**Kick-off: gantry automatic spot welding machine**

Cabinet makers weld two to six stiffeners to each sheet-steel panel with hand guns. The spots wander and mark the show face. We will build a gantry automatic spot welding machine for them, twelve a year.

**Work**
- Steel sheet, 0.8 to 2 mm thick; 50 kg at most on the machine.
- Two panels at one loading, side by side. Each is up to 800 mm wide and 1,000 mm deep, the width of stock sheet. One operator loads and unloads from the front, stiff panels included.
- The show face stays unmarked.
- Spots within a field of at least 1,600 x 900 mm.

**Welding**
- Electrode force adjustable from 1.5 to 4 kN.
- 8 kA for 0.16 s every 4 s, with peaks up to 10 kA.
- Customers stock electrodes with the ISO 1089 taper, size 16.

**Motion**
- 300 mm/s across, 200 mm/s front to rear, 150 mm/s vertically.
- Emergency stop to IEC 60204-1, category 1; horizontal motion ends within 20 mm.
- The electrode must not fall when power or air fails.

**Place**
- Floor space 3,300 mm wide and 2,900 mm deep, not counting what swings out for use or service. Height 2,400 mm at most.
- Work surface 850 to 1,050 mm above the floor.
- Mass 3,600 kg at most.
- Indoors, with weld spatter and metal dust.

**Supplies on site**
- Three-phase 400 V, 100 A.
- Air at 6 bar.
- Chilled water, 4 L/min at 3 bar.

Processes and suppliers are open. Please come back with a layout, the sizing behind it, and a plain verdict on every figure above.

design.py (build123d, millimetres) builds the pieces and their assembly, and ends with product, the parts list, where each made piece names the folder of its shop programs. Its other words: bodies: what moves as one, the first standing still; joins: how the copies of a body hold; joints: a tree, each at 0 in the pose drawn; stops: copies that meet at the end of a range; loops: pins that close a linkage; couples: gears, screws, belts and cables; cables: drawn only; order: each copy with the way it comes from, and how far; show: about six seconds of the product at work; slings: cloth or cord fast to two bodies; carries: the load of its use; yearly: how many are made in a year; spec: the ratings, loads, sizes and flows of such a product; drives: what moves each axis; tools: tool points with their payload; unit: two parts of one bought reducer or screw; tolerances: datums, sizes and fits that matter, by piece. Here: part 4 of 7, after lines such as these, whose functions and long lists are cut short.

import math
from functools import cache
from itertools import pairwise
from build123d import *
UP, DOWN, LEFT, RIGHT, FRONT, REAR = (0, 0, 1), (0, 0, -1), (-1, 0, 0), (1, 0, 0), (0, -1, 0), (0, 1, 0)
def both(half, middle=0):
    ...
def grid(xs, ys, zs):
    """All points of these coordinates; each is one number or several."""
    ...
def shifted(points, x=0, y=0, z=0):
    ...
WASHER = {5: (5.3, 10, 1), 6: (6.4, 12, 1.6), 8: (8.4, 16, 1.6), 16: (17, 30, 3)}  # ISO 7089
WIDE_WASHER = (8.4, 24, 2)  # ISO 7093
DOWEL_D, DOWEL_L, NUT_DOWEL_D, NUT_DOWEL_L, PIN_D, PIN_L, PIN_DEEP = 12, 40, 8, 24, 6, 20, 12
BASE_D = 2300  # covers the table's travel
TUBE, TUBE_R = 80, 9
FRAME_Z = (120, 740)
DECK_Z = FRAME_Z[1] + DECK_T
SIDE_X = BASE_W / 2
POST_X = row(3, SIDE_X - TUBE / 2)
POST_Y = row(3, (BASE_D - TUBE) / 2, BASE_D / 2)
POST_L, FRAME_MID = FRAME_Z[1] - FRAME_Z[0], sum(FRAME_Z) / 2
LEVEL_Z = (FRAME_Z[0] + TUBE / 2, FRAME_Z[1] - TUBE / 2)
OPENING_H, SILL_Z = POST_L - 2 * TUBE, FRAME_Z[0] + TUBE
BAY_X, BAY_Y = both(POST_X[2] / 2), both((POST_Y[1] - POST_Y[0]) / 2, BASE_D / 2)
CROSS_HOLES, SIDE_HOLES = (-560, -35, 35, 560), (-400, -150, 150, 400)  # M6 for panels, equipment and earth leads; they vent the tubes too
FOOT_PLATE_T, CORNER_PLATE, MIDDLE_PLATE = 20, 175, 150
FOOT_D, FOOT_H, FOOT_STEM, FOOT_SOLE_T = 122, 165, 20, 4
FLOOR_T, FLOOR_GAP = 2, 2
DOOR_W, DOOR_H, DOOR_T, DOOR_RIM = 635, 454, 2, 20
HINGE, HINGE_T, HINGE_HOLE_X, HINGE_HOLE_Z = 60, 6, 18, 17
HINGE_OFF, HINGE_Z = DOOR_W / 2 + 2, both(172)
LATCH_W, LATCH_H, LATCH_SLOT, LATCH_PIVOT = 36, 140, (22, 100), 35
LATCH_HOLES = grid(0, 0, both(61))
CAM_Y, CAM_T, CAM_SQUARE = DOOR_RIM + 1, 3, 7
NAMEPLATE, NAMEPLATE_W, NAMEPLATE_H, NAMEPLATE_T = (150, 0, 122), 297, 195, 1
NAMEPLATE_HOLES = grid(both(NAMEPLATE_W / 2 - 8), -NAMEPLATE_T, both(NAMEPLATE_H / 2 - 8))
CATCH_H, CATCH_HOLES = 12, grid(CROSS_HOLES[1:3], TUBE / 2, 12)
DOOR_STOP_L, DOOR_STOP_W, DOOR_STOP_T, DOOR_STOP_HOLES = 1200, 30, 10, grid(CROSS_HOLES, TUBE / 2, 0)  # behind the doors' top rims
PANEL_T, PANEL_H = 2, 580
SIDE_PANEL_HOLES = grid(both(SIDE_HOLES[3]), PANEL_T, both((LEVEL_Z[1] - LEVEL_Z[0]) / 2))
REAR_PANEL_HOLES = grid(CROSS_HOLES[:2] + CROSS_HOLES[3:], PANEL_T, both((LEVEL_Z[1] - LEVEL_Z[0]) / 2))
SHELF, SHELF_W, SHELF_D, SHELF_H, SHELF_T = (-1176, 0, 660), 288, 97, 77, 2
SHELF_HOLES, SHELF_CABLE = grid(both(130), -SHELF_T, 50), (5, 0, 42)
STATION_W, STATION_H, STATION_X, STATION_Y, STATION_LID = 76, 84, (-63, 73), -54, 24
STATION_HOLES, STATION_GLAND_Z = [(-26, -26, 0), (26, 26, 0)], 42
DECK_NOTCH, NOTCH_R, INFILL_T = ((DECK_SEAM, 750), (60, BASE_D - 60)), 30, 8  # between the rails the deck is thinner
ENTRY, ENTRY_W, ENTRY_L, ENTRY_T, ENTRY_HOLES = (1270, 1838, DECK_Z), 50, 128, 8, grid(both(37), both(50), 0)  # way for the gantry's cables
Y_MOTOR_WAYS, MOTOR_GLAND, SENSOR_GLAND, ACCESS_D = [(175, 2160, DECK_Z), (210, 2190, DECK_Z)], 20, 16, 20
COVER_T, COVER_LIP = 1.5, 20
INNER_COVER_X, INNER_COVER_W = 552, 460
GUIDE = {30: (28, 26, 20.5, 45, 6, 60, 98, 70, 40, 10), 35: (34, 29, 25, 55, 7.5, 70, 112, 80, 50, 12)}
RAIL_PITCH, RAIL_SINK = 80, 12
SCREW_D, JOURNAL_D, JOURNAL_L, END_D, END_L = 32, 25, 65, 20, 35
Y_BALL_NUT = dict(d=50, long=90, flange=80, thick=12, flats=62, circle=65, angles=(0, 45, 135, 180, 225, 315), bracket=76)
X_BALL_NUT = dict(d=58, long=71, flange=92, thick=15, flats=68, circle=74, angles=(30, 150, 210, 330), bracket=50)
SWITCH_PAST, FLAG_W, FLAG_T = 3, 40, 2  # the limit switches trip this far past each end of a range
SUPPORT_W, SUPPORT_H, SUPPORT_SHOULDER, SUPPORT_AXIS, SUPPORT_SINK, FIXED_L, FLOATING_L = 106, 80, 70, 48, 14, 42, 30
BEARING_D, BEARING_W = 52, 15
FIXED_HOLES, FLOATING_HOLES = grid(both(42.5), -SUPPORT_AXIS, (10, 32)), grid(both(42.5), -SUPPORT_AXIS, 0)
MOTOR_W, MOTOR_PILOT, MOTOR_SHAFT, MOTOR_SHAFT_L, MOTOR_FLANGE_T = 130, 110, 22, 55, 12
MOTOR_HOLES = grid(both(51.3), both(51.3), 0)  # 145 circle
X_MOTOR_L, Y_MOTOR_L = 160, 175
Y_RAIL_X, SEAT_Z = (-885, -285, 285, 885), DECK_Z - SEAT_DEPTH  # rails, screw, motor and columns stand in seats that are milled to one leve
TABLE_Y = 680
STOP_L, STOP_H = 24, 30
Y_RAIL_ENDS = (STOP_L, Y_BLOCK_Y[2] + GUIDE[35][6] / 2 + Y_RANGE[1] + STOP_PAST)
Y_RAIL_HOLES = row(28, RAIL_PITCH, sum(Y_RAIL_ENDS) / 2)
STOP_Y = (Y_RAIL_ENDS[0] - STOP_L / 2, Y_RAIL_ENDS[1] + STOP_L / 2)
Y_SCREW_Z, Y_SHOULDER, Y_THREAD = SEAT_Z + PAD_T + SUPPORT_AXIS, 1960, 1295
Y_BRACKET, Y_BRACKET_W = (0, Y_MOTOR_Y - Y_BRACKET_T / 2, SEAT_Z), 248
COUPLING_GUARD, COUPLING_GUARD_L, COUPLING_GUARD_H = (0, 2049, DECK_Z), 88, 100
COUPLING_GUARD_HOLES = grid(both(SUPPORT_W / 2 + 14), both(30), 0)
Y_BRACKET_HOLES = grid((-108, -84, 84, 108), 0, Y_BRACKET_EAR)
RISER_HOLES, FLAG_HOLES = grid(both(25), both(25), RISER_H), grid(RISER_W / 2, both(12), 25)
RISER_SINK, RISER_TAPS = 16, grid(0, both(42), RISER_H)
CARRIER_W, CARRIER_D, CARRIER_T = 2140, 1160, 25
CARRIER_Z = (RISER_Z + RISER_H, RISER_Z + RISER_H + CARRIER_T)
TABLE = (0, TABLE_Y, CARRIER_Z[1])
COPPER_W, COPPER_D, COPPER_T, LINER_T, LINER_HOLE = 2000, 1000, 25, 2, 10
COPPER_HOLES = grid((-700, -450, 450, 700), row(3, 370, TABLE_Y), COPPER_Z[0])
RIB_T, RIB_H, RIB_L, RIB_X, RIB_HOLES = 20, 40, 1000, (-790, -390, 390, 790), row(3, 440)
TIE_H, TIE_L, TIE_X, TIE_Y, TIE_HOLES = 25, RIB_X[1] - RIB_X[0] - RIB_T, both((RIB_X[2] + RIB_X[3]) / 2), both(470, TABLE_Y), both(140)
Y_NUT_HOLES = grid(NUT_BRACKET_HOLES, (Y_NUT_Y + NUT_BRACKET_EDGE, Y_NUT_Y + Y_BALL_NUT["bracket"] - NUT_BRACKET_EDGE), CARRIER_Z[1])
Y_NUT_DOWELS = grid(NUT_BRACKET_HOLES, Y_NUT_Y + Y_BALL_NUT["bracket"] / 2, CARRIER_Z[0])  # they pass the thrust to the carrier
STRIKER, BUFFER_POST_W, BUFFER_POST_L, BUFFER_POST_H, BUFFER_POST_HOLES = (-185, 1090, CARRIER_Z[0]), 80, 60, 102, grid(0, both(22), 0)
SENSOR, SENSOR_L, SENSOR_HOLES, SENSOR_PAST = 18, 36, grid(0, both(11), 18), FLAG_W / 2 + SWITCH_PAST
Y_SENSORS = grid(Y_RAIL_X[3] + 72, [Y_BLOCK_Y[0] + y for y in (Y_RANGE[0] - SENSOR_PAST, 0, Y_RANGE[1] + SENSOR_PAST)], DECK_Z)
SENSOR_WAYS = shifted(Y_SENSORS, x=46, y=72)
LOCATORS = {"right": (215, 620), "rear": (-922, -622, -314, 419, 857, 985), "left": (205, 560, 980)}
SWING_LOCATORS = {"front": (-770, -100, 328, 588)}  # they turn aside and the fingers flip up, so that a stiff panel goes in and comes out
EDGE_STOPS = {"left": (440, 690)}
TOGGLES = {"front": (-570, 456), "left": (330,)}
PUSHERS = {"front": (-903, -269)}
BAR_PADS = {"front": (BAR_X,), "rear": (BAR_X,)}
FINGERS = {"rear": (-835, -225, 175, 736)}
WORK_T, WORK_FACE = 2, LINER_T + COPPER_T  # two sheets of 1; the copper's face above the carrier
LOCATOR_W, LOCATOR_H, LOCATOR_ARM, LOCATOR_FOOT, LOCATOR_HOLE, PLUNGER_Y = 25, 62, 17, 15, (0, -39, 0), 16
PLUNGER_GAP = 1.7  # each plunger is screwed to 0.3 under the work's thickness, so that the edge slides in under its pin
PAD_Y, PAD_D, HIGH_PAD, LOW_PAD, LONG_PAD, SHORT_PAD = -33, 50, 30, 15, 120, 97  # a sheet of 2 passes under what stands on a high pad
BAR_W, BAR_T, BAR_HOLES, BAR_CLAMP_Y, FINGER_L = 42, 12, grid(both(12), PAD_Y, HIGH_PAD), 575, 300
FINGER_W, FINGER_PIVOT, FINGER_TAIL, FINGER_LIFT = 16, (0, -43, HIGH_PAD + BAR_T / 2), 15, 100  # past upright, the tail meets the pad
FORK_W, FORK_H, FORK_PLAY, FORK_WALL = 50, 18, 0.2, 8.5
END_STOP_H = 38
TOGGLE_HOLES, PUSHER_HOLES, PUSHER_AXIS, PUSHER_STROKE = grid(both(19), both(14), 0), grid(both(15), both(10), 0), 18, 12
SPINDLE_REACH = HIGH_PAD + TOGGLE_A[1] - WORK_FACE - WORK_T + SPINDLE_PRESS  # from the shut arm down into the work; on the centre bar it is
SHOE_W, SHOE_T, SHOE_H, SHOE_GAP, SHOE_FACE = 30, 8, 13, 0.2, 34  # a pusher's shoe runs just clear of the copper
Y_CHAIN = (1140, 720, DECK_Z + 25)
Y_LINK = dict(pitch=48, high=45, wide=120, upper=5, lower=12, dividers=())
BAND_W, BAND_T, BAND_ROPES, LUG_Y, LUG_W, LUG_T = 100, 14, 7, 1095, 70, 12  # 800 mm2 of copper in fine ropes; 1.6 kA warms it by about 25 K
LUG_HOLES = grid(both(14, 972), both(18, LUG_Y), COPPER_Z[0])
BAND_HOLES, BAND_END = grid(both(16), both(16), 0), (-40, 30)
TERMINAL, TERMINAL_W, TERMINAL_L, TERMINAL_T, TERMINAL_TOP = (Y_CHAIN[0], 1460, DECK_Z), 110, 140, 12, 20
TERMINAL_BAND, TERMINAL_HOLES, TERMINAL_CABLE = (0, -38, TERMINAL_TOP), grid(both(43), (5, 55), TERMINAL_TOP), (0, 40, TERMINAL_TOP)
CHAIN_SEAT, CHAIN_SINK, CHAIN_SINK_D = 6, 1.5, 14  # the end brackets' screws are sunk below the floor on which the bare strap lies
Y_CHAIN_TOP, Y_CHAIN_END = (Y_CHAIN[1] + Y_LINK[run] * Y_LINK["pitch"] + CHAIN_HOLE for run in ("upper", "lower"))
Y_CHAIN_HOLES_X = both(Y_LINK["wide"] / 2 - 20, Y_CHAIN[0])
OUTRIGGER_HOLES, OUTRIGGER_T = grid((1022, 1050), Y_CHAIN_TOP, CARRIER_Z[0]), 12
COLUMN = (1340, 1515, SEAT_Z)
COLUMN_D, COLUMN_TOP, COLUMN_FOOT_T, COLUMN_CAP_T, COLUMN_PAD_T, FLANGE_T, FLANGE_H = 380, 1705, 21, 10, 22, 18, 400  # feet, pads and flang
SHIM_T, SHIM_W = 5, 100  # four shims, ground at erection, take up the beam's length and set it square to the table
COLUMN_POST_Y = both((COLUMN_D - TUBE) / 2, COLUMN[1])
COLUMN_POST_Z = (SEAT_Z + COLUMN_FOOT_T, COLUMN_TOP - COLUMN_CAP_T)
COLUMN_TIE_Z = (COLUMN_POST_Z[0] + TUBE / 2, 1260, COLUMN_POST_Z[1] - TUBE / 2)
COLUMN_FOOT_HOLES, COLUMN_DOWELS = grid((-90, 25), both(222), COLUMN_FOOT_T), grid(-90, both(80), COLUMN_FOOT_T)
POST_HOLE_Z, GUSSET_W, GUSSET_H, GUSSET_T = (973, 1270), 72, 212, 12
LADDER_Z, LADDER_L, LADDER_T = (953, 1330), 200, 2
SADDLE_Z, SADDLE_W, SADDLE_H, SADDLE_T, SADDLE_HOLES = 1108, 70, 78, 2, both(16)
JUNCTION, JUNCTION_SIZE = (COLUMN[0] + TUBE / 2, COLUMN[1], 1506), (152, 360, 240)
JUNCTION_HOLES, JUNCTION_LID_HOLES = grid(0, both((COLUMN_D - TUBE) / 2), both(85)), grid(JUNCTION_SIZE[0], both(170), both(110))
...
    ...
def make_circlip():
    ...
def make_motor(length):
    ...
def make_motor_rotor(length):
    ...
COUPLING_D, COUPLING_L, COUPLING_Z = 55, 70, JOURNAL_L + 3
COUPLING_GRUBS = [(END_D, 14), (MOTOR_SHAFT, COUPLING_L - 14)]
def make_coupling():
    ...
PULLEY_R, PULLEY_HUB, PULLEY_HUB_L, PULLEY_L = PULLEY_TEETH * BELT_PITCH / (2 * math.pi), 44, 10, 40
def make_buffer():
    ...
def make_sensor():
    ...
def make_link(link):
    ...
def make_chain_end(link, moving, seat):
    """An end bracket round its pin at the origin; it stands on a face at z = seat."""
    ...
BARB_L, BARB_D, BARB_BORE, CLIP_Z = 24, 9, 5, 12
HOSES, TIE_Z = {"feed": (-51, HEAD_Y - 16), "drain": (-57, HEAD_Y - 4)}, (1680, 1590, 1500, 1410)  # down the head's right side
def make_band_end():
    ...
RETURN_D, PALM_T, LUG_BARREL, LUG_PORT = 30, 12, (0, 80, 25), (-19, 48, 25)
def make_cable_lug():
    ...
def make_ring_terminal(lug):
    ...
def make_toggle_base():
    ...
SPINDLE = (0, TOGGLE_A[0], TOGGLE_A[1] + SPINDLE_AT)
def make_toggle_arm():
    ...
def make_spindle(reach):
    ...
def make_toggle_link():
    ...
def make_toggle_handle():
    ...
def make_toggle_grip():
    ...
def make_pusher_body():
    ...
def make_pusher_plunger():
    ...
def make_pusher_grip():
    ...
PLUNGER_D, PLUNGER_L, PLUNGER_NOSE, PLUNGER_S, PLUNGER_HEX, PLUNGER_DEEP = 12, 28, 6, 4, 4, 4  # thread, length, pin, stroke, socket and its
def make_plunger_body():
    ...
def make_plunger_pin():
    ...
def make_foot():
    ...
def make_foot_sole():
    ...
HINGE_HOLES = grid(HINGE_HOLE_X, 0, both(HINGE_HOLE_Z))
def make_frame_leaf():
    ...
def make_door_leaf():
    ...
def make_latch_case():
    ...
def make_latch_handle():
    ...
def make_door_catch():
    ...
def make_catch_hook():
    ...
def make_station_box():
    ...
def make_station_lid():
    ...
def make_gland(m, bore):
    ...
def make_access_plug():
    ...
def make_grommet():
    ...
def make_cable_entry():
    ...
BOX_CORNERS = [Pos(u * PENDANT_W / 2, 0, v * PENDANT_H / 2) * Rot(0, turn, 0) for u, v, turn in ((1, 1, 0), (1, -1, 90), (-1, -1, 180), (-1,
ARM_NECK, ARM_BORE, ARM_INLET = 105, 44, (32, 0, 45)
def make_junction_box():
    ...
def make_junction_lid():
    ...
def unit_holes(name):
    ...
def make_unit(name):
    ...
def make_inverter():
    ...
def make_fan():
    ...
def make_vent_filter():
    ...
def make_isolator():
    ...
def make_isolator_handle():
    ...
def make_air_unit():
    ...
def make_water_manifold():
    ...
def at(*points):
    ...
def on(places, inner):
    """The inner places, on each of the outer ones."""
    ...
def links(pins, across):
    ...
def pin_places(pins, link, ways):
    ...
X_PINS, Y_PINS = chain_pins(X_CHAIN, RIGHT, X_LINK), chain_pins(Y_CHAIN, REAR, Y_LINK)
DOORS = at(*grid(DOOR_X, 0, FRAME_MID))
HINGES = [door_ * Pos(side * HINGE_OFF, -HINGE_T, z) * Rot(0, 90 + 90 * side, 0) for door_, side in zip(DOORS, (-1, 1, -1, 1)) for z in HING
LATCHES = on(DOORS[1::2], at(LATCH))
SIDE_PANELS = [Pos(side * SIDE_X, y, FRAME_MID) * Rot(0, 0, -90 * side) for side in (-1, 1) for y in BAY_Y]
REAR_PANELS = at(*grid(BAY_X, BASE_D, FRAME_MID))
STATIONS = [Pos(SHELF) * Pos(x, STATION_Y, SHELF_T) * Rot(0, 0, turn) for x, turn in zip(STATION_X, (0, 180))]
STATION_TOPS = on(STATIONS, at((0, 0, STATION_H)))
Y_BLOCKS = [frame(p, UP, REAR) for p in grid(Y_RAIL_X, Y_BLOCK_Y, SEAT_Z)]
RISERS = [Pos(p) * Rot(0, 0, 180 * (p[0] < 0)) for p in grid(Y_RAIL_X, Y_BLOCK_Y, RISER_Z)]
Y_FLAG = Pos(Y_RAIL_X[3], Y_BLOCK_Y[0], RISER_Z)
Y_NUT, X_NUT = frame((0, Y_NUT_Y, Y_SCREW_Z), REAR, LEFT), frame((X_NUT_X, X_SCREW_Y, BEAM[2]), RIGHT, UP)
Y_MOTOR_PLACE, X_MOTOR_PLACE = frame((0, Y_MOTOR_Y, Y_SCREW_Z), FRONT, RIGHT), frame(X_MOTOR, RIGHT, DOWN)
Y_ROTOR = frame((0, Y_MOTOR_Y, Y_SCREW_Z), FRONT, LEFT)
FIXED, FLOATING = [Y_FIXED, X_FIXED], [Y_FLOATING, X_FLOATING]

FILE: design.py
COUPLING = Y_FIXED * Pos(0, 0, COUPLING_Z)
PULLEYS = [X_FIXED * Pos(0, 0, PULLEY_X - X_SHOULDER), X_MOTOR_PLACE * Pos(0, 0, PULLEY_X - X_MOTOR[0])]
TOGGLE_PLACES = on(along_edges(TOGGLES), at((0, PAD_Y, HIGH_PAD))) + [BAR_CLAMP]
PUSHER_PLACES = on(along_edges(PUSHERS), at((0, PAD_Y, LOW_PAD)))
FLANGES = [Pos(side * (BEAM_L / 2 + FLANGE_T), COLUMN[1], BEAM[2]) * Rot(0, turn, 0) for side, turn in ((1, 0), (-1, 180))]
X_RAILS = [frame((0, X_RAIL_Y, z), FRONT, RIGHT) for z in X_RAIL_Z]
SENSORS = at(*Y_SENSORS) + [frame(p, REAR, UP) for p in X_SENSORS]
CONTROLS = [Pos(PENDANT) * frame((x, PENDANT_LIP, BUTTON_Z), FRONT, RIGHT) for x in BUTTON_X]
HEADS = on(CONTROLS, at((0, 0, 1))) + STATION_TOPS
TERMINALS = [Pos(TERMINAL), TRAY_TERMINAL]
LUGS, BAND_ENDS = on(TERMINALS, at(TERMINAL_CABLE)), [TERMINALS[0] * Pos(TERMINAL_BAND), Pos(LUG), TERMINALS[1] * Pos(TERMINAL_BAND), Pos(LINK_END) * Rot(0, 0, -90)]
BOARD_PLACE = frame((BOARD[0], BOARD[1] - STANDOFF_L, BOARD[2]), FRONT, RIGHT)
TERMINAL_BUSHES, TRAY_BUSHES = (on([place], at(*TERMINAL_HOLES)) for place in TERMINALS)
BLOCK_BUSHES, LINK_BUSHES = spots(shifted(BLOCK_FIX_HOLES, z=BUSH_SINK - BLOCK_T), DOWN), at(LINK_POST)
COPPER_BUSHES, BUS_BUSHES = spots(shifted(COPPER_HOLES, z=BUSH_SINK - LINER_T - CARRIER_T), DOWN), spots(shifted(BUS_HOLES, y=BUSH_SINK), FRONT)
ON_COLLAR = at((0, 0, BUSH_COLLAR))
Y_CHAIN_SEAT, X_CHAIN_SEAT = Y_CHAIN[2] - Y_LINK["high"] / 2 + CHAIN_SEAT, X_CHAIN[2] - X_LINK["high"] / 2 + CHAIN_SEAT
SADDLE = (COLUMN[0] - TUBE / 2, COLUMN_POST_Y[1], SADDLE_Z)
LADDER = (COLUMN[0], COLUMN_POST_Y[1] + TUBE / 2, POST_HOLE_Z[0])
CATCHES = at(*grid(BAY_X, 0, SILL_Z))
SWINGS, FINGER_PADS = along_edges(SWING_LOCATORS), along_edges(FINGERS)
AIR_PLACE, WATER_PLACE, ISOLATOR_PLACE = (Pos(SERVICE) * Pos(0, PANEL_T, 0) * Pos(unit) for unit in (AIR_UNIT, WATER_UNIT, ISOLATOR))
SWITCH_PLACE = Pos(CYLINDER) * Pos(FLOW_SWITCH)
PORTS = {  # where the water hoses end
    "holder": on(at(HOLDER), [frame(p, RIGHT, UP) for p in grid(HOLDER_D / 2, 0, PORT_Z)]),
    "flow switch": on([SWITCH_PLACE], [frame(p, way, across) for p, way, across in zip(FLOW_SWITCH_PORTS, (UP, DOWN), (FRONT, REAR))]),
    "transformer": on(at(TRANSFORMER), [frame(p, REAR, LEFT) for p in TRANSFORMER_PORTS]),
    "lugs": on(LUGS, [frame(LUG_PORT, LEFT, FRONT)]), "manifold": on([WATER_PLACE], [frame(p, UP, RIGHT) for p in FLUID_PORTS])}
BARBS = sum(PORTS.values(), [])
UNIT_PLACES = {name: Pos(x, RACK[1] - RIVET_NUT_HEAD, z) for name, (x, z, *_) in UNITS.items()}
# Each door and panel has an earth stud of its own, with a lead to a screw of its own on the frame; a lug's lead leaves along its x
STUDS = ([door_ * frame((side * (HINGE_OFF - 110), DOOR_T, -120), REAR, (side, 0, 0)) for door_, side in zip(DOORS, (-1, 1, -1, 1))]
         + on(SIDE_PANELS, [frame((0, 0, 60), FRONT, DOWN)]) + [panel_ * frame((x, 0, 60), FRONT, DOWN) for panel_, x in zip(REAR_PANELS, (560, -560))])
BONDS = ([frame((bay + x, POST_Y[0], SILL_Z), UP, REAR) for bay in BAY_X for x in CROSS_HOLES[::3]]
         + [frame((side * x, y, SILL_Z), UP, way) for side in (-1, 1)
            for x, y, way in ((Y_RAIL_X[3], BAY_Y[0] + SIDE_HOLES[2], (side, 0, 0)), (BAY_X[1] + CROSS_HOLES[3], POST_Y[1], REAR))]
         + [frame((0, BAY_Y[1] + y, SILL_Z), UP, way) for y, way in zip(SIDE_HOLES[1::2], (LEFT, RIGHT))])

PLACES = {
    "Corner foot plate": [Pos(x, y, FRAME_Z[0]) * Rot(0, 0, turn) for (x, y, _), turn in zip(grid(POST_X[::2], POST_Y[::2], 0), (0, -90, 90, 180))],
    "Middle foot plate": [Pos(POST_X[i], POST_Y[j], FRAME_Z[0]) * Rot(0, 0, turn) for i, j, turn in ((1, 0, 0), (1, 1, 0), (1, 2, 180), (0, 1, -90), (2, 1, 90))],
    "Post": [Pos(x, y, FRAME_MID) * Rot(0, 180 * (x > 0), 0) for x, y, _ in grid(POST_X, POST_Y, 0) if (x, y) != (0, POST_Y[0])],
    "Middle post": at((0, POST_Y[0], FRAME_MID)),
    "Cross rail": [Pos(x, y, z) * Rot(-90 if y > POST_Y[1] else 180 * (z > FRAME_MID), 0, 0)
                   for x, y, z in grid(BAY_X, POST_Y, LEVEL_Z) if (x, y, z) != (BAY_X[0], POST_Y[0], LEVEL_Z[1])],
    "Shelf rail": at((BAY_X[0], POST_Y[0], LEVEL_Z[1])),
    "Side rail": [Pos(x, y, z) * Rot(0, math.copysign(90, x) if x else 180 * (z > FRAME_MID), 0) for x, y, z in grid(POST_X, BAY_Y, LEVEL_Z)],
    "Bearer": [Pos(p) * Rot(0, 180, 0) for p in grid(Y_RAIL_X, BAY_Y, LEVEL_Z[1])] + at(*grid(Y_RAIL_X, BAY_Y[0], LEVEL_Z[0])),
    "Floor sheet": [Pos(x, y, FRAME_Z[0] - FLOOR_T / 2) * Rot(180 * (y > POST_Y[1]), 180 * (x > 0), 0) for x, y, _ in grid(POST_X[::2], POST_Y[::2], 0)],

    "Centre deck": at((0, 0, DECK_Z)), "Left deck": at((Y_RAIL_X[0], 0, DECK_Z)), "Right deck": at((Y_RAIL_X[3], 0, DECK_Z)),
    **{name: at(*grid(POST_X, POST_Y, 0)) for name in ("Foot", "Foot sole")}, "Foot nut": at(*grid(POST_X, POST_Y, FRAME_Z[0] - FOOT_PLATE_T - 18)),
    "Inner cover": at(*grid(both(INNER_COVER_X), 0, DECK_Z)), "Left cover": at((-SIDE_X, 0, DECK_Z)), "Right cover": at((SIDE_X, 0, DECK_Z)),
    "Deck infill": [Pos(0, BASE_D / 2, DECK_Z - INFILL_T / 2) * Rot(0, turn, 0) for turn in (0, 180)],
    "Access plug": spots([(x, y, DECK_Z - INFILL_T) for x, y, _ in COPPER_HOLES], DOWN), "Motor gland": at(*Y_MOTOR_WAYS), "Sensor gland": at(*SENSOR_WAYS),
    "Nameplate door": DOORS[:1], "Plain door": DOORS[2:3], "Latch door": DOORS[1::2], "Nameplate": [DOORS[0] * Pos(NAMEPLATE)],
    "Nameplate nut": on([DOORS[0] * Pos(NAMEPLATE)], spots(shifted(NAMEPLATE_HOLES, y=NAMEPLATE_T + DOOR_T), REAR)),
    "Frame leaf": HINGES, "Door leaf": HINGES, "Hinge nut": on(HINGES, spots(shifted(HINGE_HOLES, y=HINGE_T + DOOR_T), REAR)),
    "Latch case": LATCHES, "Latch handle": LATCHES, "Latch cam": on(LATCHES, at((0, CAM_Y, LATCH_PIVOT))),
    "Door catch": CATCHES, "Catch hook": CATCHES, "Door stop": on(CATCHES, at((0, 0, OPENING_H))),
    "Earth stud": STUDS, "Bond lug": on(STUDS, at((0, 0, STUD_FLANGE))) + BONDS, "Earth nut": on(STUDS, at((0, 0, STUD_FLANGE + BOND_LUG["thick"]))),
    "Side panel": SIDE_PANELS, "Rear panel": REAR_PANELS[:1], "Service panel": REAR_PANELS[1:],
    "Shelf": at(SHELF), "Station box": STATIONS, "Station lid": STATION_TOPS, "Cable entry": at(ENTRY),
    "Grommet": [Pos(SHELF) * Pos(0, y, 0) * frame(SHELF_CABLE, way)
                for y, way in ((-SHELF_T, FRONT), (TUBE, REAR))] + [Pos(ARM_ROOT) * frame(ARM_INLET, RIGHT)],
    "Station gland": on(STATIONS, spots([(STATION_W / 2, 0, STATION_GLAND_Z - SHELF_T)], RIGHT)),
    "Equipment panel": at(RACK), **{name: [place] for name, place in UNIT_PLACES.items()},
    "Rivet nut": spots(rack_nuts(), FRONT), "Rack clip": at(*RACK_CLIPS),
    "Interface board": [BOARD_PLACE], "Standoff": on([BOARD_PLACE], at(*shifted(BOARD_HOLES, z=-STANDOFF_L))), "Inverter": at(INVERTER), "Earth lug": at(EARTH_POINT),
    "Fan": [Pos(SERVICE) * Pos(FAN)], "Vent filter": on(REAR_PANELS, at(*shifted([FAN], y=PANEL_T))), "Air unit": [AIR_PLACE], "Water manifold": [WATER_PLACE],
    "Isolator": [ISOLATOR_PLACE], "Isolator handle": [ISOLATOR_PLACE],
    "Mains gland": [Pos(SERVICE) * Pos(0, PANEL_T, 0) * frame(MAINS, REAR)], "Gland nut": [Pos(SERVICE) * frame(MAINS, FRONT)],

    "Y rail": [frame((x, sum(Y_RAIL_ENDS) / 2, SEAT_Z), UP, REAR) for x in Y_RAIL_X], "Y block": Y_BLOCKS, "Y block seal": Y_BLOCKS,
    "Rail stop": at(*grid(Y_RAIL_X, STOP_Y, SEAT_Z)), "Buffer post": [*BUFFER_POSTS, STRIKER_PLACE],
    "Y buffer": on(BUFFER_POSTS, [Pos(-BUFFER_POST_L / 2, 0, 0) * Rot(-90, 0, 0)]),
    **{name: [place * Pos(0, -SUPPORT_AXIS, 0)]
       for name, place in (("Fixed pad", Y_FIXED), ("Floating pad", Y_FLOATING), ("Fixed shim", X_FIXED), ("Floating shim", X_FLOATING),
                           ("Fixed seat", X_FIXED), ("Floating seat", X_FLOATING))},
    "Fixed support": FIXED, "Support cover": FIXED, "Floating support": FLOATING,
    **dict.fromkeys(("Thrust outer ring", "Thrust inner ring"), on(FIXED, at((0, 0, 0), (0, 0, BEARING_W)))),
    **dict.fromkeys(("Floating outer ring", "Floating inner ring"), on(FLOATING, at((0, 0, -BEARING_W / 2)))),
    "Bearing collar": on(FIXED, at((0, 0, 2 * BEARING_W))), "Lock nut": on(FIXED, at((0, 0, JOURNAL_L - 18))), "Circlip": on(FLOATING, at((0, 0, -BEARING_W / 2 - 1.25))),
    "Y ball screw": [Y_FIXED], "Y ball nut": [Y_NUT], "Y nut bracket": [Y_NUT], "Coupling": [COUPLING], "Coupling guard": at(COUPLING_GUARD),
    "Key": on(FIXED, at(KEY_ON_SCREW)) + on([Y_ROTOR, X_MOTOR_PLACE], at(KEY_ON_MOTOR)),
    "Nut dowel": at(*shifted(Y_NUT_DOWELS, z=-NUT_DOWEL_L / 2)), "Y motor bracket": at(Y_BRACKET), "Y motor": [Y_MOTOR_PLACE], "Y rotor": [Y_ROTOR],
    "Riser": RISERS, "Y flag": [Y_FLAG], "Limit sensor": SENSORS, "Carrier": at(TABLE), "Table liner": at(TABLE), "Copper plate": at(TABLE),
    "Long rib": at(*grid(RIB_X, TABLE_Y, CARRIER_Z[0])), "Cross rib": [Pos(p) * Rot(0, 0, 90) for p in grid(TIE_X, TIE_Y, CARRIER_Z[0])],
    "Large bush": COPPER_BUSHES + BUS_BUSHES + LINK_BUSHES, "Small bush": TERMINAL_BUSHES + TRAY_BUSHES + BLOCK_BUSHES,
    "Locator": along_edges(LOCATORS), "Edge stop": along_edges(EDGE_STOPS), "Locator pin": at(*shifted(locator_pins(), z=-PIN_DEEP)),
    "Swing locator": SWINGS, "Shoulder screw": on(SWINGS, at(LOCATOR_HOLE)), "Disc spring": on(SWINGS, at(*shifted([LOCATOR_HOLE], z=LOCATOR_FOOT))),
    **dict.fromkeys(("Plunger body", "Plunger pin"), on(SWINGS + along_edges(LOCATORS), [frame((0, PLUNGER_Y, WORK_FACE + PLUNGER_GAP + PLUNGER_S), DOWN)])),
    "Toggle pad": along_edges(TOGGLES), "Pusher pad": along_edges(PUSHERS), "Bar pad": along_edges(BAR_PADS),
    "Finger pad": FINGER_PADS, "Finger pin": on(FINGER_PADS, spots(shifted([FINGER_PIVOT], x=-FORK_W / 2), RIGHT)),
    "Centre bar": at(BAR), "End stop": on(along_edges(BAR_PADS)[1:], at((0, 0, HIGH_PAD + BAR_T))), "Gauge finger": on(FINGER_PADS, at((0, 0, HIGH_PAD))),
    **dict.fromkeys(("Toggle base", "Toggle arm", "Toggle link", "Toggle handle", "Toggle grip"), TOGGLE_PLACES),
    "Toggle spindle": on(TOGGLE_PLACES[:-1], spots([SPINDLE], REAR)), "Long spindle": on([BAR_CLAMP], spots([SPINDLE], REAR)),
    **dict.fromkeys(("Pusher body", "Pusher plunger", "Pusher grip", "Pusher shoe"), PUSHER_PLACES),
    "Return lug": at(LUG), "Chain outrigger": at(OUTRIGGER), "Band end": BAND_ENDS,
    "Y link": links(Y_PINS, LEFT), "Y fixed end": [frame(Y_PINS[0], UP, REAR)], "Y moving end": [frame(Y_PINS[-1], UP, REAR)],
    "Terminal insulator": TERMINALS, "Return terminal": TERMINALS, "Cable lug": LUGS,

    "Column foot": COLUMN_PLACES, "Column pad": on(FLANGES, at((SHIM_T, 0, 0))), "Beam flange": FLANGES, "Beam shim": on(FLANGES, [Rot(turn, 0, 0) for turn in (0, 180)]),
    "Left column post": at(*grid(-COLUMN[0], COLUMN_POST_Y, COLUMN_POST_Z[0])),
    "Front column post": at((COLUMN[0], COLUMN_POST_Y[0], COLUMN_POST_Z[0])), "Rear column post": at((COLUMN[0], COLUMN_POST_Y[1], COLUMN_POST_Z[0])),
    "Column tie": on(COLUMN_PLACES, at(*grid(0, 0, [z - SEAT_Z for z in COLUMN_TIE_Z]))),
    "Column gusset": on(COLUMN_PLACES, at(*grid(-TUBE / 2, both((COLUMN_D - TUBE) / 2), COLUMN_FOOT_T))),
    "Right column cap": at((*COLUMN[:2], COLUMN_TOP)), "Left column cap": at((-COLUMN[0], COLUMN[1], COLUMN_TOP)),
    "Dowel": on(COLUMN_PLACES, at(*shifted(COLUMN_DOWELS, z=-DOWEL_L))) + on(FLANGES, spots(shifted(FLANGE_DOWELS, x=-FLANGE_T), RIGHT)),
    "Column saddle": at(SADDLE), "Cable ladder": at(LADDER), "Junction box": at(JUNCTION), "Junction lid": at(JUNCTION),
    "Inlet gland": on(at(JUNCTION), spots([JUNCTION_INLET], REAR)), "Outlet gland": on(at(JUNCTION), at(*JUNCTION_OUTLETS)),
    "Beam face": at(BEAM), "Beam channel": at(BEAM), "Beam diaphragm": at(*grid(DIAPHRAGM_X, BEAM[1] + BEAM_FACE_T, BEAM[2])),
    "Beam rib": [Pos(side * BEAM_L / 2, y, z) * Rot(tilt, 90 - 90 * side, 0) for side in (-1, 1) for y, tilt in ((BEAM[1], 0), (BEAM_REAR, 180)) for z in BEAM_RIB_Z],
    "Rail pad": [Pos(0, BEAM[1], z) * Rot(0, turn, 0) for z, turn in zip(X_RAIL_Z, (180, 0))], "X motor plate": at(X_MOTOR),
    "Tray arm": at(*grid(TRAY_ARM_X, BEAM_REAR, TRAY[2] - TRAY_T - TRAY_ARM / 2)), "Chain tray": at(TRAY),
    "Tray nut": spots(shifted(tray_holes(), z=-TRAY_T), DOWN),
    "X link": links(X_PINS, REAR), "X fixed end": at(X_PINS[0]), "X moving end": at(X_PINS[-1]),
    "X pin": pin_places(X_PINS, X_LINK, (FRONT, REAR)), "Y pin": pin_places(Y_PINS, Y_LINK, (LEFT, RIGHT)),
    "X rail": X_RAILS, "Rail cap": on(X_RAILS, at(*grid(X_RAIL_HOLES, 0, GUIDE[30][1]))),
    "X block": [frame(p, FRONT, RIGHT) for p in grid(X_BLOCK_X, X_RAIL_Y, X_RAIL_Z)],
    "X ball screw": [X_FIXED], "X ball nut": [X_NUT], "X nut bracket": [X_NUT], "Screw pulley": PULLEYS[:1], "Motor pulley": PULLEYS[1:],
    "Belt": [frame((PULLEY_X + (PULLEY_HUB_L + PULLEY_L) / 2, X_SCREW_Y, BEAM[2]), RIGHT, REAR)], "X motor": [X_MOTOR_PLACE], "X rotor": [X_MOTOR_PLACE],
    "Pulley guard": at(GUARD), "Upper belt guard": BELT_GUARDS[:1], "Lower belt guard": BELT_GUARDS[1:],
    **dict.fromkeys(("Buffer bracket", "Buffer rib", "X buffer"), BUFFER_PLACES),

    "Block spacer": at((CARRIAGE_X, PLATE_Y + CARRIAGE_T, X_RAIL_Z[0])), "Roof spacer": at(CARRIAGE), "Carriage plate": at(CARRIAGE), "Carriage roof": at(ROOF),
    "Roof rib": at(*grid(ROOF_RIB_X, ROOF_REAR, CARRIAGE_Z[1])), "Chain arm": at(CHAIN_ARM),
    "X flag": at(X_FLAG), "Valve bracket": at(CYLINDER), "Pole link": at(LINK_END), "Link insulator": at((*LINK_POST[:2], ROOF_Z)),
    **dict.fromkeys(("Left head wall", "Right head wall", "Head front", "Head cover", "Cylinder plate"), at(HEAD)),
    "Z rail": [frame((HEAD_X, PLATE_Y, Z_RAIL_Z), FRONT, UP)], "Z block": [frame((HEAD_X, PLATE_Y, z), FRONT, UP) for z in Z_BLOCK_Z],
    "Ram stop": at((HEAD_X, PLATE_Y, CARRIAGE_Z[0])),
    "Cylinder": at(CYLINDER), "Piston rod": at(CYLINDER), "Floating joint": at((HEAD_X, HEAD_Y, RAM_Z[1])), "Rod nut": at((HEAD_X, HEAD_Y, RAM_Z[1] + JOINT_H)),
    "Check elbow": [Pos(CYLINDER) * frame(CYL_PORTS[0], LEFT, UP)], "Air elbow": [Pos(CYLINDER) * frame(CYL_PORTS[1], LEFT, DOWN)],
    "Regulator": on(at(CYLINDER), at(*REGULATORS)),
    "Valve": [Pos(CYLINDER) * Pos(VALVE)], "Stroke transducer": [Pos(CYLINDER) * Pos(TRANSDUCER)], "Flow switch": [SWITCH_PLACE],
    "Transducer clip": on(at(CYLINDER), at(*TRANSDUCER_CLIPS)),
    "Transformer": at(TRANSFORMER), "Transformer pole": at(*grid(BUS_X, POLE_Y, BUS_TOP - BUS_T)),
    **dict.fromkeys(("Bus insulator", "Busbar", "Shunt foot", "Shunt sleeve", "Shunt head", "Shunt clamp"), at(BUS)), "Upright": at(UPRIGHT),
    "Upright clamp": at(UPRIGHT),
    **dict.fromkeys(("Ram", "Ram insulator", "Electrode block"), at(RAM)), **dict.fromkeys(("Electrode holder", "Electrode", "Water tube"), at(HOLDER)),
    "Hose barb": BARBS, "Hose clip": on(BARBS, at((0, 0, CLIP_Z))), "Hose tie": at(*grid(0, 0, TIE_Z)), "Holder plug": [Pos(HOLDER) * Pos(0, 0, HOLDER_L - 1)],

    "Arm foot": at(ARM_ROOT), "Support arm": at(ARM_ROOT), "Box coupling": at(ARM_END), "Box corner": on(at(PENDANT), BOX_CORNERS),
    **dict.fromkeys(("Operator box", "Box back", "Operator panel", "Touch panel", "Touch glass"), at(PENDANT)),
    "Legend plate": CONTROLS, "Ready lamp": HEADS[:1], "Emergency stop": HEADS[1::5], "Selector": HEADS[2:4], "Run button": HEADS[4:5], "Start button": HEADS[5:6],
    "Lamp block": on(CONTROLS[:1], at((0, 0, -PENDANT_PANEL_T))), "Contact block": on(CONTROLS[1:] + STATION_TOPS, at((0, 0, -PENDANT_PANEL_T))),
    "Light foot": at(LIGHT), **{name: [Pos(LIGHT) * Pos(0, 0, LIGHT_Z + k * LIGHT_STEP)] for k, name in enumerate(("Green light", "Amber light", "Red light"))},
    "Light ring": on(at(LIGHT), at(*grid(0, 0, [LIGHT_Z + k * LIGHT_STEP - 8 for k in (1, 2, 3)]))),
    **{name: on([X_MOTOR_PLACE], at(*shifted(MOTOR_HOLES, z=MOTOR_PLATE_T + lift))) for name, lift in (("Motor washer", 0), ("Motor nut", WASHER[8][2]))},
}


def heads(name, points, way, lift=0):
    """Places of screws in the holes at points of each copy of a piece; their heads bear lift further along way."""
    return on(PLACES[name] if name else [Pos()], on(spots(points, way), at((0, 0, lift))))


CAP, BUTTON, FLUSH, GRUB = "ISO4762", "ISO7380", "ISO10642", "ISO4026"
# Screws in drives, table, carriage and ram, set screws and spring plungers go in with medium thread lock
SCREWS = {  # standard, thread, length, places
    "Cover screw": (BUTTON, 4, 8, heads("", cover_holes(-1) + cover_holes(1), UP, COVER_T)),
    "Frame leaf screw": (FLUSH, 5, 12, heads("Frame leaf", [(-x, y, z) for x, y, z in HINGE_HOLES], FRONT)),
    "Door leaf screw": (FLUSH, 5, 16, heads("Door leaf", HINGE_HOLES, FRONT)),
    "Nameplate screw": (BUTTON, 4, 10, heads("Nameplate", NAMEPLATE_HOLES, FRONT)),
    "Latch screw": (CAP, 4, 8, heads("Latch case", LATCH_HOLES, REAR, DOOR_T)),
    "Cam screw": (BUTTON, 5, 10, heads("Latch cam", [(0, CAM_T, 0)], REAR)),
    "Catch screw": (CAP, 6, 20, heads("Door catch", CATCH_HOLES, UP)),
    "Door stop screw": (CAP, 6, 16, heads("Door stop", DOOR_STOP_HOLES, DOWN, DOOR_STOP_T)),
    "Side panel screw": (BUTTON, 6, 10, heads("Side panel", SIDE_PANEL_HOLES, REAR)),
    "Rear panel screw": (BUTTON, 6, 10, on(REAR_PANELS, spots(REAR_PANEL_HOLES, REAR))),
    "Shelf screw": (BUTTON, 5, 10, heads("Shelf", SHELF_HOLES, FRONT)),
    "Station screw": (BUTTON, 4, 8, heads("Station box", STATION_HOLES, DOWN, SHELF_T)),
    "Rack screw": (CAP, 6, 10, heads("", RACK_HOLES, UP, RACK_T) + heads("Rack clip", [CLIP_HOLE], DOWN, RACK_T)),
    "Clip screw": (CAP, 5, 16, heads("Rack clip", [(0, CLIP_FACE, -CLIP_DROP)], FRONT)),
    "Unit screw": (CAP, 5, 16, [place for name in UNITS for place in heads(name, unit_holes(name), FRONT, 3)]),
    "Board screw": (CAP, 3, 6, heads("Interface board", BOARD_HOLES, UP, BOARD_T)),
    "Inverter screw": (CAP, 6, 12, heads("Inverter", INVERTER_HOLES, UP, 4)),
    "Earth screw": (CAP, 6, 10, heads("", [EARTH_POINT], UP, EARTH_LUG["thick"]) + on(BONDS, at((0, 0, BOND_LUG["thick"])))),
    "Entry screw": (CAP, 5, 16, heads("Cable entry", ENTRY_HOLES, UP, ENTRY_T)),
    "Fan screw": (CAP, 4, 35, heads("Fan", FAN_HOLES, FRONT, FAN_T)),
    "Filter screw": (CAP, 4, 10, on(PLACES["Vent filter"][:1], spots(shifted(FAN_HOLES, y=-PANEL_T), FRONT))),
    "Isolator screw": (CAP, 4, 10, heads("Isolator", ISOLATOR_HOLES, FRONT, PANEL_T)),
    "Fluid unit screw": (BUTTON, 6, 12, heads("Air unit", FLUID_HOLES, FRONT, PANEL_T) + heads("Water manifold", FLUID_HOLES, FRONT, PANEL_T)),
    "Y rail screw": (CAP, 8, 30, heads("", grid(Y_RAIL_X, Y_RAIL_HOLES, SEAT_Z), UP, GUIDE[35][1] - RAIL_SINK)),
    "Stop screw": (CAP, 8, 30, heads("Rail stop", [(0, 0, STOP_H)], UP, -11)),
    "Y support screw": (CAP, 10, 90, heads("", seen(Y_FIXED, FIXED_HOLES) + seen(Y_FLOATING, FLOATING_HOLES), UP, SUPPORT_SHOULDER - SUPPORT_SINK)),
    **{f"{axis} ball nut screw": (CAP, 8, 25, heads(f"{axis} ball nut", nut_holes(nut), DOWN, nut["thick"])) for axis, nut in (("Y", Y_BALL_NUT), ("X", X_BALL_NUT))},

    "Buffer post screw": (CAP, 16, 120, heads("Buffer post", BUFFER_POST_HOLES, UP, BUFFER_POST_H)),
    "Bracket screw": (CAP, 10, 45, heads("Y motor bracket", Y_BRACKET_HOLES, UP)),
    "Y motor screw": (CAP, 8, 30, heads("Y motor", MOTOR_HOLES, DOWN, MOTOR_FLANGE_T)),
    "Coupling set screw": (GRUB, 6, 12, heads("Coupling", [(0, d / 2, z) for d, z in COUPLING_GRUBS], REAR, 12)),
    "Riser foot screw": (CAP, 8, 80, heads("Riser", RISER_HOLES, UP, -RISER_SINK)),
    "Riser screw": (CAP, 8, 30, heads("", riser_holes(CARRIER_Z[1]), UP, -9)),
    "Rib screw": (CAP, 8, 30, heads("", rib_holes(CARRIER_Z[1]), UP, -9)),
    "Y nut screw": (CAP, 8, 30, heads("", Y_NUT_HOLES, UP, -9)),
    "Outrigger screw": (CAP, 8, 25, heads("", OUTRIGGER_HOLES, UP, CARRIER_T - 9)),
    "Y flag screw": (CAP, 4, 10, heads("Y flag", FLAG_HOLES, RIGHT, FLAG_T)),
    "Sensor screw": (CAP, 4, 20, heads("Limit sensor", SENSOR_HOLES, UP, -5)),
    "Copper screw": (CAP, 8, 35, on(COPPER_BUSHES, ON_COLLAR)),
    "Lug screw": (CAP, 8, 25, heads("", LUG_HOLES, DOWN, LUG_T)),
    "Locator screw": (CAP, 8, 30, on(PLACES["Locator"] + PLACES["Edge stop"], at(LOCATOR_HOLE[:2] + (LOCATOR_FOOT,)))),
    "High pad screw": (CAP, 6, 40, [place for name, length in (("Toggle pad", LONG_PAD), ("Bar pad", SHORT_PAD), ("Finger pad", SHORT_PAD))
                                    for place in heads(name, pad_holes(length, HIGH_PAD), UP)]),
    "Low pad screw": (CAP, 6, 25, heads("Pusher pad", pad_holes(SHORT_PAD, LOW_PAD), UP)),
    "Bar screw": (CAP, 8, 30, on(PLACES["Bar pad"][:1], at(*shifted(BAR_HOLES, z=BAR_T)))),
    "End stop screw": (CAP, 8, 55, heads("End stop", shifted(BAR_HOLES, z=END_STOP_H - HIGH_PAD), UP, -10)),
    "Toggle screw": (CAP, 5, 12, heads("Toggle base", TOGGLE_HOLES, UP, 3)),
    "Pusher screw": (CAP, 4, 12, heads("Pusher body", PUSHER_HOLES, UP, 3)),
    "Shoe screw": (CAP, 4, 10, heads("Pusher shoe", [(0, SHOE_FACE, PUSHER_AXIS)], REAR, -5)),
    "Y chain foot screw": (FLUSH, 6, 16, heads("", grid(Y_CHAIN_HOLES_X, Y_CHAIN_END, Y_CHAIN_SEAT), UP)),
    "Y chain head screw": (FLUSH, 6, 30, heads("", grid(Y_CHAIN_HOLES_X, Y_CHAIN_TOP, Y_CHAIN_SEAT + CHAIN_RISE * Y_LINK["pitch"]), UP)),
    "Terminal screw": (CAP, 6, 35, on(TERMINAL_BUSHES, ON_COLLAR)),
    "Tray terminal screw": (CAP, 6, 40, on(TRAY_BUSHES, ON_COLLAR)),
    "Band screw": (CAP, 8, 25, heads("Band end", BAND_HOLES, UP, BAND_T)),
    "Cable lug screw": (CAP, 8, 25, heads("Cable lug", POLE_HOLES, UP, PALM_T)),
    "Column screw": (CAP, 16, 40, heads("Column foot", COLUMN_FOOT_HOLES, UP)),
    "Flange screw": (CAP, 16, 40, heads("Beam flange", FLANGE_HOLES, LEFT, FLANGE_T)),
    "Saddle screw": (BUTTON, 6, 10, heads("Column saddle", grid(0, 0, SADDLE_HOLES), LEFT, SADDLE_T)),
    "Ladder screw": (BUTTON, 6, 10, heads("", grid(*LADDER[:2], POST_HOLE_Z), REAR, LADDER_T)),
    "Junction screw": (CAP, 6, 10, heads("Junction box", JUNCTION_HOLES, RIGHT, 3)),
    "Junction lid screw": (BUTTON, 4, 16, heads("Junction lid", JUNCTION_LID_HOLES, RIGHT, 8)),
    "X rail screw": (CAP, 8, 25, heads("X rail", grid(X_RAIL_HOLES, 0, GUIDE[30][1]), UP, -RAIL_SINK)),
    "X support screw": (CAP, 10, 70, heads("", seen(X_FIXED, FIXED_HOLES) + seen(X_FLOATING, FLOATING_HOLES), FRONT, SUPPORT_SHOULDER - SUPPORT_SINK)),
    "X motor screw": (CAP, 8, 35, heads("X motor", MOTOR_HOLES, DOWN, MOTOR_FLANGE_T)),
    "Pulley set screw": (GRUB, 6, 10, [place * frame((0, d / 2 + 10, PULLEY_HUB_L / 2), REAR) for place, d in zip(PULLEYS, (END_D, MOTOR_SHAFT))]),
    "Guard screw": (CAP, 5, 10, heads("Pulley guard", GUARD_HOLES, FRONT) + on(BELT_GUARDS, spots(shifted(BELT_GUARD_HOLES, y=BELT_GUARD_T), REAR))),
    "Coupling guard screw": (CAP, 5, 10, heads("Coupling guard", COUPLING_GUARD_HOLES, UP, GUARD_T)),
    "Buffer bracket screw": (CAP, 8, 25, heads("Buffer bracket", BUFFER_BRACKET_HOLES, FRONT)),
    "Buffer screw": (CAP, 6, 25, [place for axis in "XY" for place in heads(f"{axis} buffer", BUFFER_HOLES, LEFT, BUFFER_L - BUFFER_SINK)]),
    "X chain foot screw": (FLUSH, 6, 20, heads("", grid(X_CHAIN_END, X_CHAIN_HOLES_Y, X_CHAIN_SEAT), UP)),
    "X chain head screw": (FLUSH, 6, 20, heads("", grid(X_CHAIN_TOP, X_CHAIN_HOLES_Y, X_CHAIN_SEAT + CHAIN_RISE * X_LINK["pitch"]), UP)),
    "Carriage screw": (CAP, 8, 45, heads("", X_BLOCK_HOLES, FRONT, -9)),
    "X nut screw": (CAP, 8, 25, heads("", X_NUT_HOLES, FRONT, -9)),
    "Wall screw": (CAP, 6, 35, heads("", wall_holes(PLATE_Y, WALL_REAR_Z), REAR, CARRIAGE_T)),
    "Z rail screw": (CAP, 8, 30, heads("", Z_RAIL_HOLES, FRONT, GUIDE[30][1] - RAIL_SINK)),
    "Ram stop screw": (CAP, 8, 25, heads("", Z_STOP_HOLES, FRONT, Z_STOP_T - 9)),
    "Cylinder plate screw": (CAP, 6, 25, heads("", wall_holes(WALL_TOP_Y, CYLINDER[2]), UP, -7)),
    "Cylinder screw": (CAP, 10, 20, heads("Cylinder", CYL_HOLES, DOWN, TOP_T - 11)),
    "Head front screw": (CAP, 6, 16, heads("", wall_holes(WALL_FRONT - FRONT_T, WALL_FRONT_Z), FRONT, -6.5)),
    "Head cover screw": (BUTTON, 5, 10, heads("", HEAD_COVER_HOLES, FRONT, HEAD_COVER_T)),
    "Valve bracket screw": (CAP, 6, 16, heads("Valve bracket", MOUNT_HOLES, UP, MOUNT_T)),
    "Regulator screw": (CAP, 4, 16, heads("Regulator", REGULATOR_HOLES, LEFT, 11)),
    "Valve screw": (CAP, 4, 30, heads("Valve", VALVE_HOLES, REAR, 25)),
    "Flow switch screw": (CAP, 4, 25, heads("Flow switch", FLOW_SWITCH_HOLES, RIGHT, 20)),
    "Roof screw": (CAP, 8, 30, heads("", ROOF_HOLES + ROOF_SPACER_HOLES, UP)),
    "Transformer screw": (CAP, 8, 25, heads("Transformer", TRANSFORMER_HOLES, UP, 10)),
    "Chain arm screw": (CAP, 8, 25, heads("", CHAIN_ARM_HOLES, UP, CHAIN_ARM_FOOT)),
    "X flag screw": (CAP, 4, 10, heads("", X_FLAG_HOLES, DOWN, FLAG_T)),
    "Busbar screw": (BUTTON, 8, 25, on(BUS_BUSHES, ON_COLLAR)),
    "Link screw": (CAP, 8, 55, on(LINK_BUSHES, ON_COLLAR)),
    "Pole screw": (CAP, 8, 30, heads("", BUS_TOP_HOLES + LINK_HOLES, UP)),
    "Shunt screw": (CAP, 10, 35, heads("", BUS_CLAMP_HOLES, FRONT, SHUNT_T + CLAMP_T)),
    "Ram screw": (CAP, 8, 90, heads("", RAM_HOLES, FRONT, -9)),
    "Block screw": (CAP, 6, 40, on(BLOCK_BUSHES, ON_COLLAR)),
    "Upright foot screw": (CAP, 8, 25, heads("", UPRIGHT_FOOT_HOLES, DOWN, ARM_T - 9)),
    "Upright screw": (CAP, 8, 40, heads("", UPRIGHT_HOLES, REAR, UPRIGHT_T + SHUNT_T + CLAMP_T)),
    "Pinch screw": (CAP, 8, 60, heads("", [PINCH], RIGHT)),
    "Arm foot screw": (CAP, 8, 20, heads("Arm foot", ARM_ROOT_HOLES, UP, 12)),
    "Box screw": (CAP, 6, 35, heads("", shifted(ARM_END_HOLES, *ARM_END), DOWN, 22)),
    "Operator panel screw": (CAP, 4, 10, heads("Operator panel", PENDANT_PANEL_HOLES, REAR, PENDANT_PANEL_T)),
    "Touch panel screw": (CAP, 3, 8, heads("Touch panel", SCREEN_HOLES, REAR, PENDANT_PANEL_T)),
    "Box back screw": (BUTTON, 5, 12, heads("Box back", PENDANT_BACK_HOLES, REAR, 3)),
    "Light screw": (CAP, 5, 12, heads("Light foot", LIGHT_HOLES, UP, 5)),
}
# Washers lie under the heads on copper, on insulating bushes and over wide holes.
WIDE_WASHERS = ("Copper", "Busbar", "Link")
WASHERS = {f"{name} screw": f"{name} washer" for name in ("Lug", "Band", "Cable lug", "Pole", "Column", "Clip", "Terminal", "Tray terminal", "Block", *WIDE_WASHERS)}
WASHER_SIZE = {screw: WIDE_WASHER if screw.split()[0] in WIDE_WASHERS else WASHER[SCREWS[screw][1]] for screw in WASHERS}
PLACES |= {washer: SCREWS[screw][3] for screw, washer in WASHERS.items()}
PLACES |= {name: on(places, at((0, 0, WASHER_SIZE[name][2]))) if name in WASHERS else places for name, (*_, places) in SCREWS.items()}


def copies(name, piece=None):
    piece = piece or make_screw(*SCREWS[name][:3])
    return [place * piece for place in PLACES[name]]


if __name__ == "__main__":
    assembly = Compound(children=[
        *copies("Corner foot plate", make_corner_foot_plate()),  # Corner foot plate
        *copies("Middle foot plate", make_middle_foot_plate()),  # Middle foot plate
        *copies("Post", make_post()),  # Post
        *copies("Middle post", make_middle_post()),  # Middle post
        *copies("Cross rail", make_cross_rail()),  # Cross rail
        *copies("Shelf rail", make_shelf_rail()),  # Shelf rail
        *copies("Side rail", make_side_rail()),  # Side rail
        *copies("Bearer", make_side_rail()),  # Bearer
        *copies("Floor sheet", make_floor_sheet()),  # Floor sheet
        *copies("Centre deck", make_centre_deck()),  # Centre deck
        *copies("Left deck", make_left_deck()),  # Left deck
        *copies("Right deck", make_right_deck()),  # Right deck
        *copies("Deck infill", make_deck_infill()),  # Deck infill
        *copies("Access plug", make_access_plug()),  # Access plug
        *copies("Foot", make_foot()),  # Foot
        *copies("Foot sole", make_foot_sole()),  # Foot sole
        *copies("Foot nut", make_nut(FOOT_STEM, 30, 18)),  # Foot nut
        *copies("Inner cover", make_inner_cover()),  # Inner cover
        *copies("Left cover", make_left_cover()),  # Left cover
        *copies("Right cover", make_right_cover()),  # Right cover
        *copies("Nameplate door", make_nameplate_door()),  # Nameplate door
        *copies("Plain door", make_plain_door()),  # Plain door
        *copies("Latch door", make_latch_door()),  # Latch door
        *copies("Nameplate", make_nameplate()),  # Nameplate
        *copies("Nameplate nut", make_stop_nut(4)),  # Nameplate nut
        *copies("Frame leaf", make_frame_leaf()),  # Frame leaf
        *copies("Door leaf", make_door_leaf()),  # Door leaf
        *copies("Hinge nut", make_stop_nut(5)),  # Hinge nut
        *copies("Latch case", make_latch_case()),  # Latch case
        *copies("Latch handle", make_latch_handle()),  # Latch handle
        *copies("Latch cam", make_latch_cam()),  # Latch cam
        *copies("Door catch", make_door_catch()),  # Door catch
        *copies("Catch hook", make_catch_hook()),  # Catch hook
        *copies("Door stop", make_door_stop()),  # Door stop
        *copies("Earth stud", make_earth_stud()),  # Earth stud
        *copies("Bond lug", make_ring_terminal(BOND_LUG)),  # Bond lug
        *copies("Earth nut", make_stop_nut(6)),  # Earth nut
        *copies("Side panel", make_side_panel()),  # Side panel
        *copies("Rear panel", make_rear_panel()),  # Rear panel
        *copies("Service panel", make_service_panel()),  # Service panel
        *copies("Shelf", make_shelf()),  # Shelf
        *copies("Station box", make_station_box()),  # Station box
        *copies("Station lid", make_station_lid()),  # Station lid
        *copies("Cable entry", make_cable_entry()),  # Cable entry
        *copies("Grommet", make_grommet()),  # Grommet
        *copies("Station gland", make_gland(16, 6)),  # Station gland
        *copies("Sensor gland", make_gland(SENSOR_GLAND, 4.2)),  # Sensor gland
        *copies("Motor gland", make_gland(MOTOR_GLAND, 10.2)),  # Motor gland
        *copies("Equipment panel", make_equipment_panel()),  # Equipment panel
        *copies("Rack clip", make_rack_clip()),  # Rack clip
        *copies("Main breaker", make_unit("Main breaker")),  # Main breaker
        *copies("Contactor", make_unit("Contactor")),  # Contactor
        *copies("Power supply", make_unit("Power supply")),  # Power supply
        *copies("Safety relay", make_unit("Safety relay")),  # Safety relay
        *copies("PLC", make_unit("PLC")),  # PLC
        *copies("X drive", make_unit("X drive")),  # X drive
        *copies("Y drive", make_unit("Y drive")),  # Y drive
        *copies("Terminal strip", make_unit("Terminal strip")),  # Terminal strip
        *copies("Supply breaker", make_unit("Supply breaker")),  # Supply breaker
        *copies("Drive breakers", make_unit("Drive breakers")),  # Drive breakers
        *copies("Rivet nut", make_rivet_nut()),  # Rivet nut
        *copies("Interface board", make_interface_board()),  # Interface board
        *copies("Standoff", make_standoff()),  # Standoff
        *copies("Inverter", make_inverter()),  # Inverter
        *copies("Earth lug", make_ring_terminal(EARTH_LUG)),  # Earth lug
        *copies("Fan", make_fan()),  # Fan
        *copies("Vent filter", make_vent_filter()),  # Vent filter
        *copies("Isolator", make_isolator()),  # Isolator
        *copies("Isolator handle", make_isolator_handle()),  # Isolator handle
        *copies("Air unit", make_air_unit()),  # Air unit
        *copies("Water manifold", make_water_manifold()),  # Water manifold
        *copies("Mains gland", make_gland(MAINS_D, 26)),  # Mains gland
        *copies("Gland nut", make_nut(MAINS_D, 50, 8)),  # Gland nut
        *copies("Y rail", make_rail(35, Y_RAIL_ENDS[1] - Y_RAIL_ENDS[0], len(Y_RAIL_HOLES))),  # Y rail
        *copies("Y block", make_block(35, False)),  # Y block
        *copies("Y block seal", make_block_seal()),  # Y block seal
        *copies("Rail stop", make_rail_stop()),  # Rail stop
        *copies("Buffer post", make_buffer_post()),  # Buffer post
        *copies("Y buffer", make_buffer()),  # Y buffer
        *copies("Fixed pad", make_fixed_pad()),  # Fixed pad
        *copies("Floating pad", make_floating_pad()),  # Floating pad
        *copies("Fixed shim", make_fixed_shim()),  # Fixed shim
        *copies("Floating shim", make_floating_shim()),  # Floating shim
        *copies("Fixed seat", make_fixed_seat()),  # Fixed seat
        *copies("Floating seat", make_floating_seat()),  # Floating seat
        *copies("Fixed support", make_fixed_support()),  # Fixed support
        *copies("Support cover", make_support_cover()),  # Support cover
        *copies("Floating support", make_floating_support()),  # Floating support
        *copies("Thrust outer ring", make_ring(33.8, BEARING_D, BEARING_W)),  # Thrust outer ring
        *copies("Thrust inner ring", make_ring(JOURNAL_D, 33.6, BEARING_W)),  # Thrust inner ring
        *copies("Floating outer ring", make_ring(33.8, BEARING_D, BEARING_W)),  # Floating outer ring
        *copies("Floating inner ring", make_ring(JOURNAL_D, 33.6, BEARING_W)),  # Floating inner ring
        *copies("Bearing collar", make_ring(JOURNAL_D + 0.05, 32, JOURNAL_L - 18 - 2 * BEARING_W)),  # Bearing collar
        *copies("Lock nut", make_lock_nut()),  # Lock nut
        *copies("Circlip", make_circlip()),  # Circlip
        *copies("Y ball screw", make_ball_screw(Y_THREAD)),  # Y ball screw
        *copies("Y ball nut", make_ball_nut(Y_BALL_NUT)),  # Y ball nut
        *copies("Y nut bracket", make_y_nut_bracket()),  # Y nut bracket
        *copies("Nut dowel", make_dowel(NUT_DOWEL_D, NUT_DOWEL_L)),  # Nut dowel
        *copies("Coupling", make_coupling()),  # Coupling
        *copies("Coupling guard", make_coupling_guard()),  # Coupling guard
        *copies("Key", make_key()),  # Key
        *copies("Y motor bracket", make_y_motor_bracket()),  # Y motor bracket
        *copies("Y motor", make_motor(Y_MOTOR_L)),  # Y motor
        *copies("Y rotor", make_motor_rotor(Y_MOTOR_L)),  # Y rotor
        *copies("Riser", make_riser()),  # Riser
        *copies("Y flag", make_y_flag()),  # Y flag
        *copies("Limit sensor", make_sensor()),  # Limit sensor
        *copies("Carrier", make_carrier()),  # Carrier
        *copies("Table liner", make_table_liner()),  # Table liner
        *copies("Copper plate", make_copper_plate()),  # Copper plate
        *copies("Long rib", make_long_rib()),  # Long rib
        *copies("Cross rib", make_cross_rib()),  # Cross rib
        *copies("Large bush", make_large_bush()),  # Large bush
        *copies("Small bush", make_small_bush()),  # Small bush
        *copies("Locator", make_locator()),  # Locator
        *copies("Edge stop", make_edge_stop()),  # Edge stop
        *copies("Locator pin", make_dowel(PIN_D, PIN_L)),  # Locator pin
        *copies("Swing locator", make_swing_locator()),  # Swing locator
        *copies("Shoulder screw", make_shoulder_screw()),  # Shoulder screw
        *copies("Disc spring", make_disc_spring()),  # Disc spring
        *copies("Plunger body", make_plunger_body()),  # Plunger body
        *copies("Plunger pin", make_plunger_pin()),  # Plunger pin
        *copies("Toggle pad", make_toggle_pad()),  # Toggle pad
        *copies("Pusher pad", make_pusher_pad()),  # Pusher pad
        *copies("Bar pad", make_bar_pad()),  # Bar pad
        *copies("Centre bar", make_centre_bar()),  # Centre bar
        *copies("End stop", make_end_stop()),  # End stop
        *copies("Gauge finger", make_gauge_finger()),  # Gauge finger
        *copies("Finger pad", make_finger_pad()),  # Finger pad
        *copies("Finger pin", make_dowel(PIN_D, FORK_W)),  # Finger pin
        *copies("Toggle base", make_toggle_base()),  # Toggle base
        *copies("Toggle arm", make_toggle_arm()),  # Toggle arm
        *copies("Toggle link", make_toggle_link()),  # Toggle link
        *copies("Toggle handle", make_toggle_handle()),  # Toggle handle
        *copies("Toggle grip", make_toggle_grip()),  # Toggle grip
        *copies("Toggle spindle", make_spindle(SPINDLE_REACH)),  # Toggle spindle
        *copies("Long spindle", make_spindle(SPINDLE_REACH + BAR_T)),  # Long spindle
        *copies("Pusher body", make_pusher_body()),  # Pusher body
        *copies("Pusher plunger", make_pusher_plunger()),  # Pusher plunger
        *copies("Pusher grip", make_pusher_grip()),  # Pusher grip
        *copies("Pusher shoe", make_pusher_shoe()),  # Pusher shoe
        *copies("Return lug", make_return_lug()),  # Return lug
        *copies("Chain outrigger", make_chain_outrigger()),  # Chain outrigger
        *copies("Band end", make_band_end()),  # Band end
        *copies("Y link", make_link(Y_LINK)),  # Y link
        *copies("Y fixed end", make_chain_end(Y_LINK, False, DECK_Z - Y_CHAIN[2])),  # Y fixed end
        *copies("Y moving end", make_chain_end(Y_LINK, True, CARRIER_Z[0] - Y_PINS[-1].Z)),  # Y moving end
        *copies("Terminal insulator", make_terminal_insulator()),  # Terminal insulator
        *copies("Return terminal", make_return_terminal()),  # Return terminal
        *copies("Cable lug", make_cable_lug()),  # Cable lug
        *copies("Column foot", make_column_foot()),  # Column foot
        *copies("Column pad", make_column_pad()),  # Column pad
        *copies("Beam flange", make_beam_flange()),  # Beam flange
        *copies("Beam shim", make_beam_shim()),  # Beam shim
        *copies("Left column post", make_left_column_post()),  # Left column post
        *copies("Front column post", make_front_column_post()),  # Front column post
        *copies("Rear column post", make_rear_column_post()),  # Rear column post
        *copies("Column tie", make_column_tie()),  # Column tie
        *copies("Column gusset", make_column_gusset()),  # Column gusset
        *copies("Right column cap", make_right_column_cap()),  # Right column cap
        *copies("Left column cap", make_left_column_cap()),  # Left column cap
        *copies("Dowel", make_dowel(DOWEL_D, DOWEL_L)),  # Dowel
        *copies("Column saddle", make_column_saddle()),  # Column saddle
        *copies("Cable ladder", make_cable_ladder()),  # Cable ladder
        *copies("Junction box", make_junction_box()),  # Junction box
        *copies("Junction lid", make_junction_lid()),  # Junction lid
        *copies("Inlet gland", make_gland(MAINS_D, 26)),  # Inlet gland
        *copies("Outlet gland", make_gland(20, 10.2)),  # Outlet gland
        *copies("Beam face", make_beam_face()),  # Beam face
        *copies("Beam channel", make_beam_channel()),  # Beam channel
